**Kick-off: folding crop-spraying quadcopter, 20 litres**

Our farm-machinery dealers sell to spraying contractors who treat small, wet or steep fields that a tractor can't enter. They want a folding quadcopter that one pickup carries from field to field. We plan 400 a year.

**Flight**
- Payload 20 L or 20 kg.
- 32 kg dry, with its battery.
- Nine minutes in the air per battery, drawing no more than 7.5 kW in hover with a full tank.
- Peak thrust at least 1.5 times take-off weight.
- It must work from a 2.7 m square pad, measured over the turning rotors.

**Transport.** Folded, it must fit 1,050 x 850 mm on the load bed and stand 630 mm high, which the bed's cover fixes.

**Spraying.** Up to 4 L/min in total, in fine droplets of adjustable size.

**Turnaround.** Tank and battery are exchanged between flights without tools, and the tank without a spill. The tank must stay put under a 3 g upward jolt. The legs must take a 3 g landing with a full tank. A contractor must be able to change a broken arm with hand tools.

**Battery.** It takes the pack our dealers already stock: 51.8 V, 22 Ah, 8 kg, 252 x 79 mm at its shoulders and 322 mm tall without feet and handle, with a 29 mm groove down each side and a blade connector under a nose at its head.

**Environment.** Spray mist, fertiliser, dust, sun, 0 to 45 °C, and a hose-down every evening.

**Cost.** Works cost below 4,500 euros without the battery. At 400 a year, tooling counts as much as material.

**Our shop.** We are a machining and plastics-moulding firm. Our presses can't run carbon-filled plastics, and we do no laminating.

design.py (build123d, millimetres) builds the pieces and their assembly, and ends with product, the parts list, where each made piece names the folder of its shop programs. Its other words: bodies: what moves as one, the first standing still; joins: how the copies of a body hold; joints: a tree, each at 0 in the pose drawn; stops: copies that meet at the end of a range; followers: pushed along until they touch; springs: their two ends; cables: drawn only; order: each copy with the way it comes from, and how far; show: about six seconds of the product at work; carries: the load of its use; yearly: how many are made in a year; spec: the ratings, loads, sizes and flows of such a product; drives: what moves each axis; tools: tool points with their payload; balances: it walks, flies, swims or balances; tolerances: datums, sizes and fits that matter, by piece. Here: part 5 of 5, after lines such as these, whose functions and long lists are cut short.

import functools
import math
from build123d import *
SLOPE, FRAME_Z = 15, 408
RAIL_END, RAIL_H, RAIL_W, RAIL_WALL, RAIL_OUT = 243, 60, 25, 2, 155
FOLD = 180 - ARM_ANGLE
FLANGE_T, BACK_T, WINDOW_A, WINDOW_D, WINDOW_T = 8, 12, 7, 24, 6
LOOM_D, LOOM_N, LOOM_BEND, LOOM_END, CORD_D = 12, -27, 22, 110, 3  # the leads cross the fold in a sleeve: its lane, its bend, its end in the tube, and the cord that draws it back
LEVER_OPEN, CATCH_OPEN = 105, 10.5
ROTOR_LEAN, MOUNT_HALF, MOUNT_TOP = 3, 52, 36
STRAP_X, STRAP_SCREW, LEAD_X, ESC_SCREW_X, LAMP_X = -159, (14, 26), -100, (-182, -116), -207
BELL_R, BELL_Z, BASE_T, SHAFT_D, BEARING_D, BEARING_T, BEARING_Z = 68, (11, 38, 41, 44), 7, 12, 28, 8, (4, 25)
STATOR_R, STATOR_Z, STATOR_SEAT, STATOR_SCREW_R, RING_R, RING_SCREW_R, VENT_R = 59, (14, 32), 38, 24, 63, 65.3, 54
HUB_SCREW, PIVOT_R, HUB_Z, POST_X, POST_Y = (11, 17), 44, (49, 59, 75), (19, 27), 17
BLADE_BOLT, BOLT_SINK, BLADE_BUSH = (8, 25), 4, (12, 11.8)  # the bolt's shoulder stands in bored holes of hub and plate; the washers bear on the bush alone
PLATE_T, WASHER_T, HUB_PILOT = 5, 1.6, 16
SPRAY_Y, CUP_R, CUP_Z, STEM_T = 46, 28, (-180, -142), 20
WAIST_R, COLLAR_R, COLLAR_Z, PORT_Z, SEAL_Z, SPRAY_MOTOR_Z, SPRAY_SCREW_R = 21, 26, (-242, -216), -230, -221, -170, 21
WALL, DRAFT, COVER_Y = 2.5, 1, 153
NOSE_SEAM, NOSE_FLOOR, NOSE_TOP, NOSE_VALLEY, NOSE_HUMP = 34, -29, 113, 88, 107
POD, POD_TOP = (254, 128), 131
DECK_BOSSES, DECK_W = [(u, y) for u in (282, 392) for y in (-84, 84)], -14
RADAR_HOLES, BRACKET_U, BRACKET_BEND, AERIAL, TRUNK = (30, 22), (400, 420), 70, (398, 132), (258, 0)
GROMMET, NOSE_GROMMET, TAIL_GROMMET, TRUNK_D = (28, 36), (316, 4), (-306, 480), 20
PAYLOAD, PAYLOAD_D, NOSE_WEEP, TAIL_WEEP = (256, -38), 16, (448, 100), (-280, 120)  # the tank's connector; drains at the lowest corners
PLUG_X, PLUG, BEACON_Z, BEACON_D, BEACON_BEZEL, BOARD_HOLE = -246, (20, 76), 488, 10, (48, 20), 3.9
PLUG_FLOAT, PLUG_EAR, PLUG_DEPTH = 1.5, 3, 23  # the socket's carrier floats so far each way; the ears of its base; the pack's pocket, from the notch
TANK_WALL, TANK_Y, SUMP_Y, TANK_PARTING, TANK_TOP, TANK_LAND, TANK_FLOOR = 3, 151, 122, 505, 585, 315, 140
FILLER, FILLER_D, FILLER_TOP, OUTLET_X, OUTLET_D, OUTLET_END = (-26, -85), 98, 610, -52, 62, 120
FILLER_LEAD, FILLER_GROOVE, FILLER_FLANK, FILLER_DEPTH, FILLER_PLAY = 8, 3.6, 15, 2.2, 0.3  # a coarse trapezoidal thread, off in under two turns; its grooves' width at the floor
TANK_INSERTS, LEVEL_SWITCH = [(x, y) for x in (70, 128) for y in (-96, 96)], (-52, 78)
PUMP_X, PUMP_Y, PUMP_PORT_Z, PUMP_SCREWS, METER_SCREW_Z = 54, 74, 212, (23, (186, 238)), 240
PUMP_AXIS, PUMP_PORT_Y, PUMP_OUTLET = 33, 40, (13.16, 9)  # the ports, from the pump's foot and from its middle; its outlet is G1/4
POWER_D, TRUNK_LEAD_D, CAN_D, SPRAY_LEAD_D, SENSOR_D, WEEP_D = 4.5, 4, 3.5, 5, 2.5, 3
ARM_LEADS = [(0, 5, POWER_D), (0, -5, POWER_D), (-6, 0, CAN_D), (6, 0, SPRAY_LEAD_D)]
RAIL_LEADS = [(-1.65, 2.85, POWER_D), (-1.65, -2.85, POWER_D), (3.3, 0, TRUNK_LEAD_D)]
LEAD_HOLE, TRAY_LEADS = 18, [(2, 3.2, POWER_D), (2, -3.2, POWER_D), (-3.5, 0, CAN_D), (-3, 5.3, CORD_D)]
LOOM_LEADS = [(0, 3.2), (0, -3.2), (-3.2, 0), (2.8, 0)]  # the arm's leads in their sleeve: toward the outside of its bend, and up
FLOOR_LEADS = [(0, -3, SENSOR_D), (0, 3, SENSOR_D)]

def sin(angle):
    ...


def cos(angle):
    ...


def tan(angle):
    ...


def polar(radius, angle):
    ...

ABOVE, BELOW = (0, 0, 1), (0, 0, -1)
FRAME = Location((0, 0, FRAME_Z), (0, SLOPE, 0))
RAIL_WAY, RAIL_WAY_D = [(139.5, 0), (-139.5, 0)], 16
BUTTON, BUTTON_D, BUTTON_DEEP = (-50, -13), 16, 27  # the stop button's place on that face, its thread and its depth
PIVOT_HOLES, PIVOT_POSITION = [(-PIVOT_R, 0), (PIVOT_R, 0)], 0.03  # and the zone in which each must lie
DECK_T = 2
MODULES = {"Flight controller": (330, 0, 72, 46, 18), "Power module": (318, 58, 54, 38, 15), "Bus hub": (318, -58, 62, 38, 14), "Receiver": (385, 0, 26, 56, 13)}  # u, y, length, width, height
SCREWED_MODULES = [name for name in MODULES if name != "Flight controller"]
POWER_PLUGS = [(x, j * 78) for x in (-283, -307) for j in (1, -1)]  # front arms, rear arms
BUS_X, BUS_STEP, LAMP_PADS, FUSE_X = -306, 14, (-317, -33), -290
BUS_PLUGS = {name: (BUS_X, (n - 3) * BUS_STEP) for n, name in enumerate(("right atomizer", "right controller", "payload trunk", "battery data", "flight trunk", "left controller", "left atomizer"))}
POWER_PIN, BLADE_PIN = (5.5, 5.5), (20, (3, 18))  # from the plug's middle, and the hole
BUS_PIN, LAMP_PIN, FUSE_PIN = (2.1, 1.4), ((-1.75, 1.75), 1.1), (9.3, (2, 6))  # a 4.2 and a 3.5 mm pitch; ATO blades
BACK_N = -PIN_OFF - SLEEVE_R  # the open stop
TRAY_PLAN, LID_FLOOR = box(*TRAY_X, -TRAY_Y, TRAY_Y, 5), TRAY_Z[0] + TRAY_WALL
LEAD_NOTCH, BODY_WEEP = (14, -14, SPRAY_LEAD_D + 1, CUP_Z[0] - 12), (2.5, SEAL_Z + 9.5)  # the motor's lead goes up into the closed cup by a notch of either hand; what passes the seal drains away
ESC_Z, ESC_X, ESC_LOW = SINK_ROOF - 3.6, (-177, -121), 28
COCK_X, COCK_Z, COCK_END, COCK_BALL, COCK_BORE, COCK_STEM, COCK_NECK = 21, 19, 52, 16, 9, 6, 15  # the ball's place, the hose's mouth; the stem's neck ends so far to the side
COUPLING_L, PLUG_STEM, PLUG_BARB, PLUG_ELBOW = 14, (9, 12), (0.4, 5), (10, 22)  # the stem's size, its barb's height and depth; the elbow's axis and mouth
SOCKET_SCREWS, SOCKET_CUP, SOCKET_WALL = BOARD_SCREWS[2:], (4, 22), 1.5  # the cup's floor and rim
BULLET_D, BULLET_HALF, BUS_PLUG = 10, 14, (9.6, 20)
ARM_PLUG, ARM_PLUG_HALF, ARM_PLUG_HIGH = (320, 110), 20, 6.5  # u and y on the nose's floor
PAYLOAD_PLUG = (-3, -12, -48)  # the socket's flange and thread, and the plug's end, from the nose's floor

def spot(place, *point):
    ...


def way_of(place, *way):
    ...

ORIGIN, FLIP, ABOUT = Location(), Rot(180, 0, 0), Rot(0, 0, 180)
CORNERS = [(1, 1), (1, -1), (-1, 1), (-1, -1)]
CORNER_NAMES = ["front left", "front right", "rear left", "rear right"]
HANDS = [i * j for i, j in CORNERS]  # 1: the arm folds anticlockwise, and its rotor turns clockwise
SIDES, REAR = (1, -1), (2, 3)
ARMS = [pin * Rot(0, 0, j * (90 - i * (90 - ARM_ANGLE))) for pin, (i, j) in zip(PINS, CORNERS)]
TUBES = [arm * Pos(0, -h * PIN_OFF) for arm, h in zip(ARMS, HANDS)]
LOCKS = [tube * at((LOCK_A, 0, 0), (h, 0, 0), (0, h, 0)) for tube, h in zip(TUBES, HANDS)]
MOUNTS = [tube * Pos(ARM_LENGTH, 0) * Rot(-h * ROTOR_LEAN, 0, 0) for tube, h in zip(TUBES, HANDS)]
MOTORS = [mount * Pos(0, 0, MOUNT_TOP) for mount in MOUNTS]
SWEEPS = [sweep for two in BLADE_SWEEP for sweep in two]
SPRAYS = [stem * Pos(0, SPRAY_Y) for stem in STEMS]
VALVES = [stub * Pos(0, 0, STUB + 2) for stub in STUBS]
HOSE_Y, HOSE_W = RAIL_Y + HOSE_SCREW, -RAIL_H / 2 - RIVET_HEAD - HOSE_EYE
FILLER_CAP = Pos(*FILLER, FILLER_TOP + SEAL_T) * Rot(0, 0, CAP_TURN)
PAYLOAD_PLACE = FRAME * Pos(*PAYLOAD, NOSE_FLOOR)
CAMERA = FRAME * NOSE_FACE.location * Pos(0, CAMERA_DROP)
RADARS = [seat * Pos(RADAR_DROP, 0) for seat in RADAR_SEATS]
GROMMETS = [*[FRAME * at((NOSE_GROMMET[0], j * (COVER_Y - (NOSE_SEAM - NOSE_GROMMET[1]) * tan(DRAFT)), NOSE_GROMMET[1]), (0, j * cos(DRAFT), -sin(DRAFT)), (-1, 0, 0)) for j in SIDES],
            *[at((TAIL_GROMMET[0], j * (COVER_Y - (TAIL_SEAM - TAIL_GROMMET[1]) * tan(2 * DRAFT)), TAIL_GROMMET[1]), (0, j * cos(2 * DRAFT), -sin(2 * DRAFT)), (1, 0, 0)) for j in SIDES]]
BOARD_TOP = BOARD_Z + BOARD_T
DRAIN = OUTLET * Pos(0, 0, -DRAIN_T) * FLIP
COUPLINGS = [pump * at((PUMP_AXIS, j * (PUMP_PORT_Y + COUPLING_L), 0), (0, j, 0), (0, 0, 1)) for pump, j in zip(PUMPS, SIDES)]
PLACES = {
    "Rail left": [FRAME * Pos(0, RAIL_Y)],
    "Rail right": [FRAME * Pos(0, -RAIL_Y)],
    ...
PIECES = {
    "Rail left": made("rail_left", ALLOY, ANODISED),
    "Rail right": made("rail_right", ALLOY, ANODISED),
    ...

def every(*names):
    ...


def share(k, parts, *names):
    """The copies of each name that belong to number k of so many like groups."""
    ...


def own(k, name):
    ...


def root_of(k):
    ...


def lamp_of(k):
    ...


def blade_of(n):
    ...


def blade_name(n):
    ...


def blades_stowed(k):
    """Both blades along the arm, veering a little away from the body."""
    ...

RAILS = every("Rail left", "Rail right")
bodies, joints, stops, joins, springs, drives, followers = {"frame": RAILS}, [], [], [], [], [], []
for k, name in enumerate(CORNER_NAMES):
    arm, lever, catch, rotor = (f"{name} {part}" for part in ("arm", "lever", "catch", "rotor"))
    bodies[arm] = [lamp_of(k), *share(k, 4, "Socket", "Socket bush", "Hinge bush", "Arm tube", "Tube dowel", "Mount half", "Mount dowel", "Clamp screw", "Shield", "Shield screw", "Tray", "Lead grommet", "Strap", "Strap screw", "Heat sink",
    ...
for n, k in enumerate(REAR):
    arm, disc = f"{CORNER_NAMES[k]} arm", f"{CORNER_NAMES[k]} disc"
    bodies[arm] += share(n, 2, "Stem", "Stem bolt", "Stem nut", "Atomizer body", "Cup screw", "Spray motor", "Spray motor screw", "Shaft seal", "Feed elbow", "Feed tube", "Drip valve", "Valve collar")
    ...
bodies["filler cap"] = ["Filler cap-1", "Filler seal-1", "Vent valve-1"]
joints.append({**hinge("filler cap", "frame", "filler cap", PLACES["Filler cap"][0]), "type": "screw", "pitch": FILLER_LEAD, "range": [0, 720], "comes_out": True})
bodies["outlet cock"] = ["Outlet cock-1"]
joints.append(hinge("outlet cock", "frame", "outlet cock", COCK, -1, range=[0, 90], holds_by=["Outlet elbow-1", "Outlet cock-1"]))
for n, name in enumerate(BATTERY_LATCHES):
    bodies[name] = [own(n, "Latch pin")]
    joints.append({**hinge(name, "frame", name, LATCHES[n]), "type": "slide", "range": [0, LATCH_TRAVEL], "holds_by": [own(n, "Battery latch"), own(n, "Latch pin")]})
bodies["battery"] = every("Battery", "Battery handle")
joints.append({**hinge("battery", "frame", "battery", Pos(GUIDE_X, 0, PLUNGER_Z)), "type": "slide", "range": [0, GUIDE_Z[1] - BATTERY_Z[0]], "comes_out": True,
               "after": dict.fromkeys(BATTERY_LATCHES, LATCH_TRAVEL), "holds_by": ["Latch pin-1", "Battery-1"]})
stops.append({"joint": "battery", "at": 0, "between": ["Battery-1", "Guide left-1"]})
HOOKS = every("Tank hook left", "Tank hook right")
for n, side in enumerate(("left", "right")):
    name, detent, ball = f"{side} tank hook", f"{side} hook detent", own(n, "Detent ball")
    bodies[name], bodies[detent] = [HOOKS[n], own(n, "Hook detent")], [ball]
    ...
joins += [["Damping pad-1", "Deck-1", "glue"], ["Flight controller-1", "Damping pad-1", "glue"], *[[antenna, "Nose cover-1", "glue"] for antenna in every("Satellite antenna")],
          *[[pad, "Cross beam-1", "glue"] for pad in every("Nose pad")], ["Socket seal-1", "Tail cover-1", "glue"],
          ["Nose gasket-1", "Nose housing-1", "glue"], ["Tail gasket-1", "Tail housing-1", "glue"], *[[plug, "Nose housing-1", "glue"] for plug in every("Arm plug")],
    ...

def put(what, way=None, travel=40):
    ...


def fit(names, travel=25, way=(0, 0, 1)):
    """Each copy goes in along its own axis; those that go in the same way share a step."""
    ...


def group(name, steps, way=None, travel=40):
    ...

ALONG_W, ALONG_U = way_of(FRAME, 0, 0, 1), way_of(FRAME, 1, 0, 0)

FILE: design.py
def arm_steps(k):
    def mine(*names):
        return share(k, 4, *names)
    up, out = way_of(MOUNTS[k], 0, 0, 1), way_of(MOUNTS[k], 1, 0, 0)
    lower, upper = ([own(n, "Bearing outer"), own(n, "Bearing inner")] for n in (2 * k, 2 * k + 1))  # each is pressed onto the shaft by its inner ring, and slides into the base
    bell = [put(own(k, "Bell top")), put(own(k, "Motor shaft"), up, 50), put(upper, -up), put(own(k, "Magnet ring"), -up), *fit(mine("Ring screw"))]
    motor = [put(own(k, "Motor base")), put(mine("Preload washer", "Lead bush"), up), put(mine("Stator", "Winding"), up), *fit(mine("Stator screw")), *group(f"bell {k + 1}", bell, up, 50),
             put(lower, -up, 20), put(own(k, "Circlip"), -up, 10)]
    sink = [put(own(k, "Heat sink")), put(own(k, "Speed controller"), -up), *fit(mine("Controller screw"), 45)]
    steps = [put(own(k, "Socket")), *fit(mine("Hinge bush")), *fit(mine("Socket bush"), 100), put(own(k, "Arm tube"), out, 90), *fit(mine("Tube dowel")), *fit(mine("Mount half"), 40, (0, 1, 0)), *fit(mine("Mount dowel")), *fit(mine("Clamp screw")),
             put(own(k, "Tray"), up), put(own(k, "Lead grommet"), up), put(own(k, "Strap"), -up), *fit(mine("Strap screw")), put(lamp_of(k), up), *fit(mine("Lamp screw"), 40), *group(f"controller {k + 1}", sink, up), *fit(mine("Sink screw")),
             put(mine("Lamp cover", "Neck cover"), up, 50), *fit(mine("Lid screw")), *group(f"motor {k + 1}", motor, up), *fit(mine("Motor screw"), 70), put(own(k, "Shield"), out), *fit(mine("Shield screw"))]
    if k in REAR:
        n = k - 2
        head = [put(own(n, "Atomizer body")), put(own(n, "Shaft seal"), up, 60), put(share(n, 2, "Spray motor", "Spray rotor"), up, 95), *fit(share(n, 2, "Spray motor screw"), 30),
                *group(f"disc {n + 1}", [put(own(n, "Disc")), put(own(n, "Disc cover"), up), *fit(share(n, 2, "Cover screw"))], -up), *fit(share(n, 2, "Disc screw", "Feed elbow"))]
        steps += [put(own(n, "Stem"), -up), *fit(share(n, 2, "Stem bolt"), 40), *fit(share(n, 2, "Stem nut")), *group(f"atomizer {n + 1}", head, -up, 45), *fit(share(n, 2, "Cup screw")),
                  *fit([own(n, "Feed tube")], 20), put(share(n, 2, "Drip valve", "Valve collar"), way_of(VALVES[n], 0, 0, 1), 22)]
    return steps


order = [put("Cross beam-1")]
for n, j in enumerate(SIDES):
    order += group(f"rail {n + 1}", [put(RAILS[n]), *fit(share(n, 2, "Rivet nut"), 12), *fit([own(n, "Rail insert"), own(n + 2, "Rail insert")], 85, (1, 0, 0))], (0, j, 0))
    if n == 0:
        order.append(put("Cross beam-2", (0, -1, 0)))
order += [*[put(root_of(k), (0, j, 0)) for k, (i, j) in enumerate(CORNERS)], *fit(every("Corner bolt", "Root screw"), 55),
          put("Guide left-1", (0, -1, 0)), put("Guide right-1", (0, 1, 0)), *fit(every("Guide screw")), *fit(every("Stow clip"), 20, (1, 0, 0)), *fit(every("Clip screw"), 12),
          *fit(every("Hose clip", "Window bush"), 20), *fit(every("Hose clip washer")), *fit(every("Hose clip screw")), put(every("Tank guide"), -ALONG_U), *fit(every("Tank guide screw"), 60), *fit(every("Nose pad")),
          *[put(share(n, 2, "Tank buffer", "Buffer stud", "Tank stop"), (0, -j, 0), 15) for n, j in enumerate(SIDES)], *fit(every("Stop washer")), *fit(every("Stop screw"))]
for n, j in enumerate(SIDES):
    order += group(f"hook {n + 1}", [put(HOOKS[n]), put(share(n, 2, "Hook detent", "Detent ball"), (0, j, 0), 10)], (0, -j, 0), 15)
order += [*fit(every("Hook spacer"), 10), *fit(every("Hook washer"), 10), *fit(every("Hook screw"))]

for n, hoop_name in enumerate(every("Hoop left", "Hoop right")):
    order += group(f"legs {n + 1}", [put(hoop_name), *fit([own(n, "Leg socket"), own(n + 2, "Leg socket")], 65, (-1, 0, 0))], -ALONG_W)
order += [*fit(every("Leg bolt"), 65), *fit(every("Pinch screw"))]
nose = [put("Nose housing-1"), *fit(every("Arm grommet", "Floor grommet") + share(0, 2, "Rail grommet"), 10), *fit(every("Aerial", "Payload socket"), 20, BELOW), *fit(every("Aerial nut", "Payload nut", "Arm plug"), 80),
        put(every("Camera", "Headlamp"), way_of(CAMERA, 0, 0, 1)), *fit(every("Camera screw"), 12), *group("radar bracket", [put("Radar bracket-1"), *fit(every("Radar nut"), 10)], -ALONG_W),
        *fit(every("Floor screw")), *fit(every("Radar"), 4), *fit(every("Radar screw"), 10),
        *group("deck", [put("Deck-1"), *fit(every("Deck nut"), 10)], ALONG_W, 100), *fit(every("Deck screw"), 100), put(every("Damping pad", *SCREWED_MODULES), ALONG_W, 100), *fit(every("Module screw"), 100), put("Flight controller-1", ALONG_W, 100)]
order += [*group("nose", nose, ALONG_W, 250), *fit(every("Ledge washer")), *fit(every("Ledge screw")), *fit(every("Heel bolt")),
          *[{"put": every(name), "path": [ALONG_U * 14, ALONG_W * 100]} for name in ("Heel washer", "Heel nut")],
          *group("tail", [put("Tail housing-1"), *fit(every("Tail grommet", "Status lamp") + share(1, 2, "Rail grommet"), 15), *fit(["Panel nut-1"], 12), *fit(["Stop button-1"], 32), *fit(["Button nut-1"], 32)], -ALONG_U, 60), *fit(every("Tail washer"), 10), *fit(every("Tail bolt"), 14),
          *group("board", [put("Power board-1"), put(every("Battery socket", "Socket carrier"), ABOVE, 20), put(every("Power plug", "Bus plug", "Motor fuse"), ABOVE, 20)], ABOVE, 70), *fit(every("Board screw", "Socket screw"), 70)]
# Each arm comes with its leads drawn through it, and is plugged in while both bays are open.
for k in range(4):
    fold_side, along = way_of(LOCKS[k], 1, 0, 0), way_of(TUBES[k], 1, 0, 0)
    latch = [put(own(k, "Lever")), *fit(share(k, 4, "Lever washer"), 5), put(own(k, "Latch spring"), -fold_side, 25), put(own(k, "Catch"), way_of(LOCKS[k], -1, -0.2, 0), 40), put(own(k, "Catch pin"), along, 20)]
    order += [*fit(share(k, 4, "Jaw dowel")), put(own(k, "Lock jaw"), along), *fit(share(k, 4, "Jaw screw"), 40), *group(f"arm {k + 1}", arm_steps(k), fold_side, 70), *fit([own(k, "Hinge pin")], 85), *fit([own(k, "Hinge washer")]), *fit([own(k, "Hinge nut")]),
              *group(f"latch {k + 1}", latch, fold_side, 50), put(share(k, 4, "Lever pin", "Keeper pin"), along, 30), *fit([own(k, "Lock adjuster")], 20)]
tank = [put("Tank-1"), *fit(every("Filler neck", "Outlet neck", "Tank lug", "Tank insert", "Tank grommet")), put("Level switch-1", BELOW, 45), *group("outlet", [put("Outlet cap-1"), put("Outlet seal-1", ABOVE), put("Strainer-1", ABOVE)], BELOW, 55), put(every("Outlet elbow", "Outlet cock"), BELOW, 25),
        *group("pump bracket", [put("Pump bracket-1"), *fit(every("Pump nut"), 10)], BELOW, 60), *fit(every("Bracket washer")), *fit(every("Bracket screw")), put(every("Pump", "Reversed pump", "Flow meter"), (1, 0, 0), 100), *fit(every("Pump screw"), 65),
        *fit(every("Coupling socket")), {"group": "cap", "steps": [put("Filler cap-1"), put("Filler seal-1", BELOW), put("Vent valve-1", ABOVE)]},
        {**put("@cap", ABOVE, 24), "lead": FILLER_LEAD, "at": FILLER_CAP.position}]
# The hooks stand open while the tank goes in, and are then shut.
order += [*group("tank", tank, ABOVE, 520), put("Payload plug-1", -ALONG_W, 15), *[put(share(n, 2, "Coupling plug", "Pump collar"), (0, j, 0), 15) for n, j in enumerate(SIDES)],
          put("Nose gasket-1", ALONG_W), *group("nose cover", [put("Nose cover-1"), put(every("Satellite antenna"), -ALONG_W, 110)], ALONG_W, 60), *fit(every("Nose screw"), 115),
          put("Tail gasket-1", ABOVE, 60), put("Tail cover-1", ABOVE, 60), *fit(every("Tail screw"), 115), put("Socket seal-1", ABOVE)]
for k in range(4):
    up = way_of(MOTORS[k], 0, 0, 1)
    order += [put(own(k, "Hub"), up), *fit(share(k, 4, "Hub screw"), 35), put(share(k, 4, "Lower washer"), up),
              *[step for n in (2 * k, 2 * k + 1) for step in group(f"blade {n + 1}", [put(own(n, "Blade bush")), put(blade_of(n), up, 20)], up)],
              put(share(k, 4, "Upper washer"), up), put(share(k, 4, "Wave washer"), up), put(own(k, "Hub plate"), up), *fit(share(k, 4, "Plate screw", "Blade bolt"), 40)]
order += [put(every("Battery", "Battery handle"), ABOVE, 400), *fit(every("Latch washer"), 10), *fit(every("Battery latch", "Latch pin"))]


# ---------------------------------------------------------------- cables and hoses
# 52 V, 150 A in hover and 400 A peak: battery (550 A), blade connector, power board; from it, by a slow 100 A fuse each, two 12 AWG silicone leads to each speed controller (36 A in hover, 98 A for seconds) on 150 A bullet plugs.
# 52 V, own 5 A fuse: power board, through the stop button and by the flight trunk in the left rail, to the power module (1.5 A). No spray gear hangs on it.
# 52 V, own 5 A fuse: status lamp, and by the payload trunk in the right rail to the hub's pump outlets (1.5 A each).
# 52 V, a 7.5 A fuse each: the two atomizers (3.5 A, 6.6 A peak), by 5 mm leads of 2 x 0.75 mm2, good for 12 A, and a CAN pair. All four are 80 V blade fuses that break 1000 A.
# 12 V 5 A from the power module: through the hub's fused outlets to radars, flow meter and level switch, and through the flight controller to receiver and camera.
# 5 V 3 A from the power module: flight controller and satellite antennas.
# Each rotor motor takes three 4 mm2 phase leads from its controller, whose 12 V outlet feeds the arm's lamp; commutation is sensorless, with no brake or encoder.
# The flight CAN bus joins flight controller, hub and front controllers, and by the flight trunk and the power board the rear controllers and the battery's gauge:
# in the nose the trunk's CAN pair branches off to the hub, and only its supply pair goes on to the power module.
# The payload CAN bus, isolated from it in the hub, sets the speed of the atomizers by the payload trunk, and of the pumps by the payload plug.
# The flight controller doses by the flow meter, up to 2 L/min a side: at 14000 rpm that asks 0.10 N m of a disc. The pumps stand still without a command.
# The tank's four leads end in the payload plug, and its hoses in dry-break couplings that shut both ways, so that with its hooks open it lifts out without tools or a spill.
# The cock under it shuts off the meter and pumps; with the 12 mm hose drawn it drains the tank, before the strainer is taken out.
# The remote disarms the rotors; the stop button then cuts the flight controller's supply, and the speed controllers stand still without a command; pulling the battery isolates everything.
def cable(d, finish, *runs):
    """Runs of (body, place, points); each corner is rounded to a little over three diameters. A corner with a radius of its own is the bend from one body to the next."""
    points = [(body, spot(place, *p[:3]), p[3:]) for body, place, corners in runs for p in corners]
    through = [[*points[0][:2], (points[1][1] - points[0][1]).normalized()]]
    for (last, before, _), (body, here, radius), (_, after, _) in zip(points, points[1:], points[2:]):
        come, go = (here - before).normalized(), (after - here).normalized()
        half = come.get_angle(go) / 2
        reach = (radius[0] if radius else 3.3 * d) * tan(half)
        middle = [[body, here + (go - come).normalized() * (r / cos(half) - r), (come + go).normalized()] for r in radius]
        through += [[last if radius else body, here - come * reach, come], *middle, [body, here + go * reach, go]] if reach > 0.5 else [[body, here, go]]
    return {"d": d, "finish": finish, "through": [*through, [*points[-1][:2], (points[-1][1] - points[-2][1]).normalized()]]}


def mirrored(j, points):
    return [(x, j * y, *rest) for x, y, *rest in points]


def lay(k, phase):
    """The service loop: leads and hose lie in four loose turns in the tube, with 85 mm to spare, of which a fold draws about 60."""
    return f"{CORNER_NAMES[k]} arm", TUBES[k], mirrored(HANDS[k], [(LOOM_END + 30 + 14.5 * n, *polar(13, phase + 60 * n)) for n in range(25)])


def over_fold(k, out=0, z=0):
    """The loom is clamped in the root's window, bends clear of the stop and slides in the socket's bush. out, z: a lead's place in it."""
    a, n = WINDOW_A - out, LOOM_N + out
    return [("frame", ARMS[k], mirrored(HANDS[k], [(a, BACK_N - BACK_T - 3, z)])), (f"{CORNER_NAMES[k]} arm", ARMS[k], mirrored(HANDS[k], [(a, n, z, LOOM_BEND + out), (LOOM_END, n, z)]))]


def through(place, x, y, start, end):
    """Straight through a grommet, between two heights over its face."""
    return "frame", place, [(x, y, start), (x, y, end)]


def into_arm(k, lead, phase):
    """Out of the body by its grommet, over the fold in the loom's sleeve, and along the tube."""
    x, y, _ = ARM_LEADS[lead]
    return [through(GROMMETS[k], x, HANDS[k] * y, -16, 7.5), *over_fold(k, *LOOM_LEADS[lead]), lay(k, phase)]


def to_controller(k, lead):
    (x, y, _), low = TRAY_LEADS[lead], (-4, -4, -1)[lead]
    return f"{CORNER_NAMES[k]} arm", MOUNTS[k], mirrored(-HANDS[k], [(LEAD_X + x - 28, y, low), (LEAD_X + x, y, low), (LEAD_X + x, y, 42), (ESC_X[1], y, 42)])


def along_rail(j, lead):
    """From inside the tail to inside the nose."""
    y, w, _ = RAIL_LEADS[lead]
    return "frame", FRAME, [(u, j * (RAIL_WAY[0][0] + y), w) for u in (-RAIL_END - 8, RAIL_END + 18)]


def from_payload(u, y, down):
    return through(PAYLOAD_PLACE, u, y, PAYLOAD_PLUG[2], PAYLOAD_PLUG[2] - down)


def from_plug(name, high, *points):
    return "frame", ORIGIN, [(*BUS_PLUGS[name], BOARD_TOP + BUS_PLUG[1]), (*BUS_PLUGS[name], high), *points]


SLEEVE, RED_LEAD, HOSE = "black rubber", "red rubber", "#e8e8e0 plastic"
DECK_Z = DECK_W + DECK_T
cables = []
for k, (i, j) in enumerate(CORNERS):
    arm, h, side = f"{CORNER_NAMES[k]} arm", HANDS[k], CORNER_NAMES[k].split()[1]
    for lead, (pole, colour, phase) in enumerate(((1, RED_LEAD, 140), (-1, SLEEVE, 240))):
        x, y, z = POWER_PLUGS[k][0] - pole * POWER_PIN[0], abs(POWER_PLUGS[k][1]) + BULLET_HALF, BOARD_TOP + BULLET_D / 2
        if k in REAR:
            start = ("frame", ORIGIN, mirrored(j, [(x, y, z), (x, y + 12, z)]))
        else:
            u, lane, w = ARM_PLUG[0], ARM_PLUG[1] - pole * POWER_PIN[0], NOSE_FLOOR + WALL + ARM_PLUG_HIGH
            rail_y, rail_w, _ = RAIL_LEADS[lead]
            rail_u = (x - rail_w * sin(SLOPE)) / cos(SLOPE)
            cables.append(cable(POWER_D, colour, ("frame", ORIGIN, mirrored(j, [(x, y, z), (x, y + 12, z)])), ("frame", FRAME, mirrored(j, [(rail_u, RAIL_WAY[0][0] + rail_y, rail_w)])), along_rail(j, lead),
                                ("frame", FRAME, mirrored(j, [(u - ARM_PLUG_HALF - 14, lane, w), (u - ARM_PLUG_HALF, lane, w)]))))
            start = ("frame", FRAME, mirrored(j, [(u + ARM_PLUG_HALF, lane, w), (u + 50, lane, w), (u + 50, lane, 20 + 4 * pole), (NOSE_GROMMET[0], lane, NOSE_GROMMET[1] + ARM_LEADS[lead][1])]))
        cables.append(cable(POWER_D, colour, start, *into_arm(k, lead, phase), to_controller(k, lead)))
    # A braided sleeve is shrunk onto the leads at both ends; a shock cord, tied to it and knotted over the tray's grommet, draws it back with 10 N as the arm opens.
    x, y, _ = TRAY_LEADS[3]
    cables += [cable(LOOM_D, SLEEVE, *over_fold(k)),
               cable(CORD_D, "grey rubber", (arm, ARMS[k], mirrored(h, [(LOOM_END, LOOM_N, 0)])), (arm, MOUNTS[k], [(LEAD_X - 50, 0, 0), (LEAD_X + x, y, 7), (LEAD_X + x, y, LID_FLOOR + 4)]))]
    if k in REAR:
        cables.append(cable(CAN_D, SLEEVE, from_plug(f"{side} controller", 532, (-324, j * 108, 526), (-324, j * 108, TAIL_GROMMET[1])), *into_arm(k, 2, 190), to_controller(k, 2)))
        notch, cup = -LEAD_NOTCH[0], SPRAY_Y + LEAD_NOTCH[1] - 2.7  # down behind the stem, and up into the cup from a drip loop
        cables.append(cable(SPRAY_LEAD_D, SLEEVE, from_plug(f"{side} atomizer", 530, (-297, j * 104, 520), (-297, j * 104, TAIL_GROMMET[1])), *into_arm(k, 3, 80),
                            (arm, MOUNTS[k], mirrored(h, [(-120, -12, 5), (10, -12, -4), (MOUNT_HALF + 3.5, 0, -4), (MOUNT_HALF + 3.5, 0, -58), (16, -15, -62), (notch, -14, -84), (notch, cup - 33.2, -130),
                                                          (notch, cup - 33.2, -198), (notch, cup, -198), (notch, cup, -168), (-10.3, SPRAY_Y - 12.2, -154)]))))
        # the hose: coupling, clips under the rail, a loop round the hinge, tube, shield, drip valve, atomizer
        cables.append(cable(8, HOSE, ("frame", COUPLINGS[k - 2], [(x, 0, PLUG_ELBOW[0]) for x in (7, 44)]), ("frame", ORIGIN, [(74, j * HOSE_Y, 305)]),
                            ("frame", FRAME, mirrored(j, [(42, HOSE_Y, HOSE_W), (-138, HOSE_Y, HOSE_W), (-170, 157, -39), (-196, 204, -23)])), ("frame", ARMS[k], mirrored(h, [(-30, 25, -2), (-28, -24, 0)])),
                            (arm, ARMS[k], mirrored(h, [(2, -22, 0), (24, -15.5, 0), (LOOM_END, -17, -7)])), lay(k, 0),
                            (arm, MOUNTS[k], mirrored(h, [(-120, 12, 4), (-60, 12.5, 0), (0, 0, 10), (MOUNT_HALF + 10.5, 0, 10), (MOUNT_HALF + 10.5, 0, -85)])),
                            (arm, VALVES[k - 2], [(0, 0, 34), (0, 0, 2)])))
    else:
        u, y = MODULES["Bus hub"][:2]
        cables.append(cable(CAN_D, SLEEVE, ("frame", FRAME, [(u + 22, y + j * 6, DECK_Z + 14), (u + 22, y + j * 6, 40), (304, j * 96, 40), (304, j * 108, NOSE_GROMMET[1])]),
                            *into_arm(k, 2, 190), to_controller(k, 2)))
    for y in (-4, 0, 4):  # phases
        cables.append(cable(4, SLEEVE, (arm, MOUNTS[k], [(ESC_X[1], y + 13, 33), (-95, y + 13, 30), (-79, y, 27), (-VENT_R, y, 27), (-VENT_R, y, MOUNT_TOP + STATOR_Z[0] - 3)])))
    for y, colour in ((-1, RED_LEAD), (1, SLEEVE)):
        cables.append(cable(1.5, colour, (arm, MOUNTS[k], [(ESC_X[0], y, LID_FLOOR + 10), (LAMP_X + 9, y, LID_FLOOR + 10)])))
for j in SIDES:
    cables += [cable(8, HOSE, ("frame", ORIGIN, [(PUMP_X + PUMP_AXIS, j * y, PUMP_PORT_Z) for y in (6, PUMP_Y - 28)])),
               cable(3, SLEEVE, from_payload(-2, 2 * j, 24), ("frame", ORIGIN, [(150, j * PUMP_Y, 280), (PUMP_X + 57, j * PUMP_Y, 280)])),
               cable(2, SLEEVE, ("frame", FRAME, [(POD[0], j * POD[1], POD_TOP - WALL - 14), (POD[0], j * POD[1], 60), (310, j * 12, 50), (310, j * 12, DECK_Z + 21)])),
               cable(2, SLEEVE, ("frame", FRAME, [(AERIAL[0], j * AERIAL[1], NOSE_FLOOR + 10.5), (AERIAL[0], j * AERIAL[1], 16), (385, j * 20, 16), (385, j * 20, DECK_Z + 13)]))]
cables += [
    cable(12, HOSE, ("frame", DRAIN, [(x, 0, COCK_Z) for x in (COCK_END - 16, PUMP_X + PUMP_AXIS - OUTLET_X)]), ("frame", ORIGIN, [(PUMP_X + PUMP_AXIS, 0, PUMP_PORT_Z - 28)])),
    *[cable(TRUNK_LEAD_D, SLEEVE, from_plug(name, 542, (-296, j * 128, 538)), ("frame", FRAME, [(-306, j * (RAIL_WAY[0][0] + RAIL_LEADS[2][0]), 0)]), along_rail(j, 2),
            ("frame", FRAME, [(284, j * 100, 26), (308, j * 58, 26), (308, j * 58, DECK_Z + MODULES[module][4])])) for j, name, module in ((1, "flight trunk", "Power module"), (-1, "payload trunk", "Bus hub"))],
    cable(3, SLEEVE, ("frame", FRAME, [(292, 86, 26), (296, 79, 26), (296, -20, 26), (308, -46, 26), (308, -46, DECK_Z + 14)])),  # the flight trunk's CAN branch
    cable(3, SLEEVE, from_plug("battery data", 531, (-286, 0, 531), (-286, 0, 506), (PLUG_X - PLUG[0] / 2 - PLUG_FLOAT - SOCKET_WALL, 0, 506))),
    cable(5, SLEEVE, ("frame", FRAME, [(296, -46, DECK_Z + 14), (296, -46, 24), (*PAYLOAD, 24), (*PAYLOAD, NOSE_FLOOR + 10)])),
    cable(4, SLEEVE, ("frame", FRAME, [(326, 50, DECK_Z + 15), (326, 50, 30), (326, -50, 30), (326, -50, DECK_Z + 14)])),
    cable(3, SLEEVE, ("frame", FRAME, [(338, 48, DECK_Z + 15), (338, 48, 22), (338, 14, 22), (338, 14, DECK_Z + 21)])),
    cable(3, SLEEVE, ("frame", FRAME, [(316, -48, DECK_Z + 14), (316, -48, 22), (318, -16, 22), (318, -16, DECK_Z + 21)])),
    cable(3, SLEEVE, ("frame", FRAME, [(356, -10, DECK_Z + 21), (356, -10, 22), (385, -10, 22), (385, -10, DECK_Z + 13)])),
    cable(3, SLEEVE, ("frame", CAMERA, [(0, 0, 0), (0, 0, -18)]), ("frame", FRAME, [(385, 0, 20), (385, 0, DECK_Z + 13)])),
    cable(SENSOR_D, SLEEVE, ("frame", FRAME, [(292, -56, DECK_Z + 14), (292, -56, 12), (TRUNK[0], FLOOR_LEADS[0][1], 12), (TRUNK[0], FLOOR_LEADS[0][1], -66)]), ("frame", RADARS[1], [(52, 0, 8), (29, 0, 8)])),
    cable(SENSOR_D, SLEEVE, ("frame", FRAME, [(298, -68, DECK_Z + 14), (298, -68, 36), (TRUNK[0], FLOOR_LEADS[1][1], 36), (TRUNK[0], FLOOR_LEADS[1][1], -48), (300, 64, -48)]), ("frame", RADARS[0], [(0, 64, 8), (0, 25.5, 8)])),
    cable(SENSOR_D, SLEEVE, from_payload(2, 2, 34), ("frame", ORIGIN, [(150, 0, 222), (PUMP_X + 50, 0, 222)])),
    cable(SENSOR_D, SLEEVE, from_payload(2, -2, 40), ("frame", ORIGIN, [(140, 22, 150), (30, LEVEL_SWITCH[1], 112), (*LEVEL_SWITCH, 112), (*LEVEL_SWITCH, TANK_FLOOR - 12)])),
    *[cable(1.5, colour, ("frame", PLACES["Status lamp"][0], [(-y, 0, -10), (-y, 0, -24)]),
            ("frame", ORIGIN, [(x, LAMP_PADS[1] + y, z) for x, z in ((-340, 506), (LAMP_PADS[0], 506), (LAMP_PADS[0], BOARD_TOP))])) for y, colour in zip(LAMP_PIN[0], (RED_LEAD, SLEEVE))],
    *[cable(1.5, SLEEVE, ("frame", PLACES["Stop button"][0], [(-y, 0, -BUTTON_DEEP), (-y, 0, -BUTTON_DEEP - 9)]),
            ("frame", ORIGIN, [(x, y - LAMP_PADS[1], z) for x, z in ((-340, 506), (LAMP_PADS[0], 506), (LAMP_PADS[0], BOARD_TOP))])) for y in LAMP_PIN[0]],
]

SPIN, SPRAY_SPIN = 1800, 7200
straight = {blade_name(n): -SWEEPS[n] for n in range(8)}
stowed = {joint: value + SPIN * joint.endswith("rotor") for k in range(4) for joint, value in blades_stowed(k).items()}

product = {
    "name": "Folding crop-spraying quadcopter, 20 litres",
    "yearly": 400,
    "pieces": PIECES,
    "bodies": bodies,
    "joins": joins,
    "joints": joints,
    "stops": stops,
    "followers": followers,
    "springs": springs,
    "drives": drives,
    "cables": cables,
    "order": order,
    # Hub and plate are each bored in one set-up, so that both blade bolts go through both.
    "tolerances": {name: {"general": "ISO 2768-mK", "datums": datums, "features": [{"at": [*hole, z], "size": "H7", "position": PIVOT_POSITION} for hole in PIVOT_HOLES]}
                   for name, z, datums in (("Hub", HUB_Z[1] - BOLT_SINK / 2, [[0, POST_Y, BELL_Z[3]], [HUB_PILOT / 2, 0, HUB_Z[0] - 2]]), ("Hub plate", PLATE_T / 2, [[0, 0, 0], [-PIVOT_R, 0, PLATE_T / 2]]))},
    "balances": True,
    "tools": [{"on": "Tank-1", "at": [20, 0, 420], "payload_kg": 20}],
    "carries": [{"on": ["Tank-1"], "newtons": 200}],
    "show": [{"move": straight, "seconds": 0.5},
             {"light": True, "move": {**{f"{name} rotor": SPIN for name in CORNER_NAMES}, **{f"{CORNER_NAMES[k]} disc": SPRAY_SPIN for k in REAR}}, "seconds": 3.5, "steady": True},
             {"move": stowed, "seconds": 0.8},
             {"move": {f"{name} catch": CATCH_OPEN for name in CORNER_NAMES}, "seconds": 0.2},
             {"move": {f"{name} lever": LEVER_OPEN for name in CORNER_NAMES}, "seconds": 0.4},
             {"move": {f"{name} fold": FOLD for name in CORNER_NAMES[:2]}, "seconds": 1},
             {"move": {f"{name} fold": FOLD for name in CORNER_NAMES[2:]}, "seconds": 1}],
    "spec": {"grams": 32000, "size": [None, None, 630], "volts": 51.8, "watts": 7500, "run_hours": 0.15,
             "flows": [{"of": "water", "bar": 0.05, "in": [*FILLER, FILLER_TOP - 5], "out": spot(DRAIN, COCK_END - 5, 0, COCK_Z), "open": {"outlet cock": 0}, "shut": {"outlet cock": 90}, "bore": 8},
                       *[{"of": "water", "bar": 0.8, "in": spot(valve, 0, 0, 10), "out": spot(spray, 8.5, 0, COLLAR_Z[0] + 2), "bore": 4} for valve, spray in zip(VALVES, SPRAYS)]]},
}
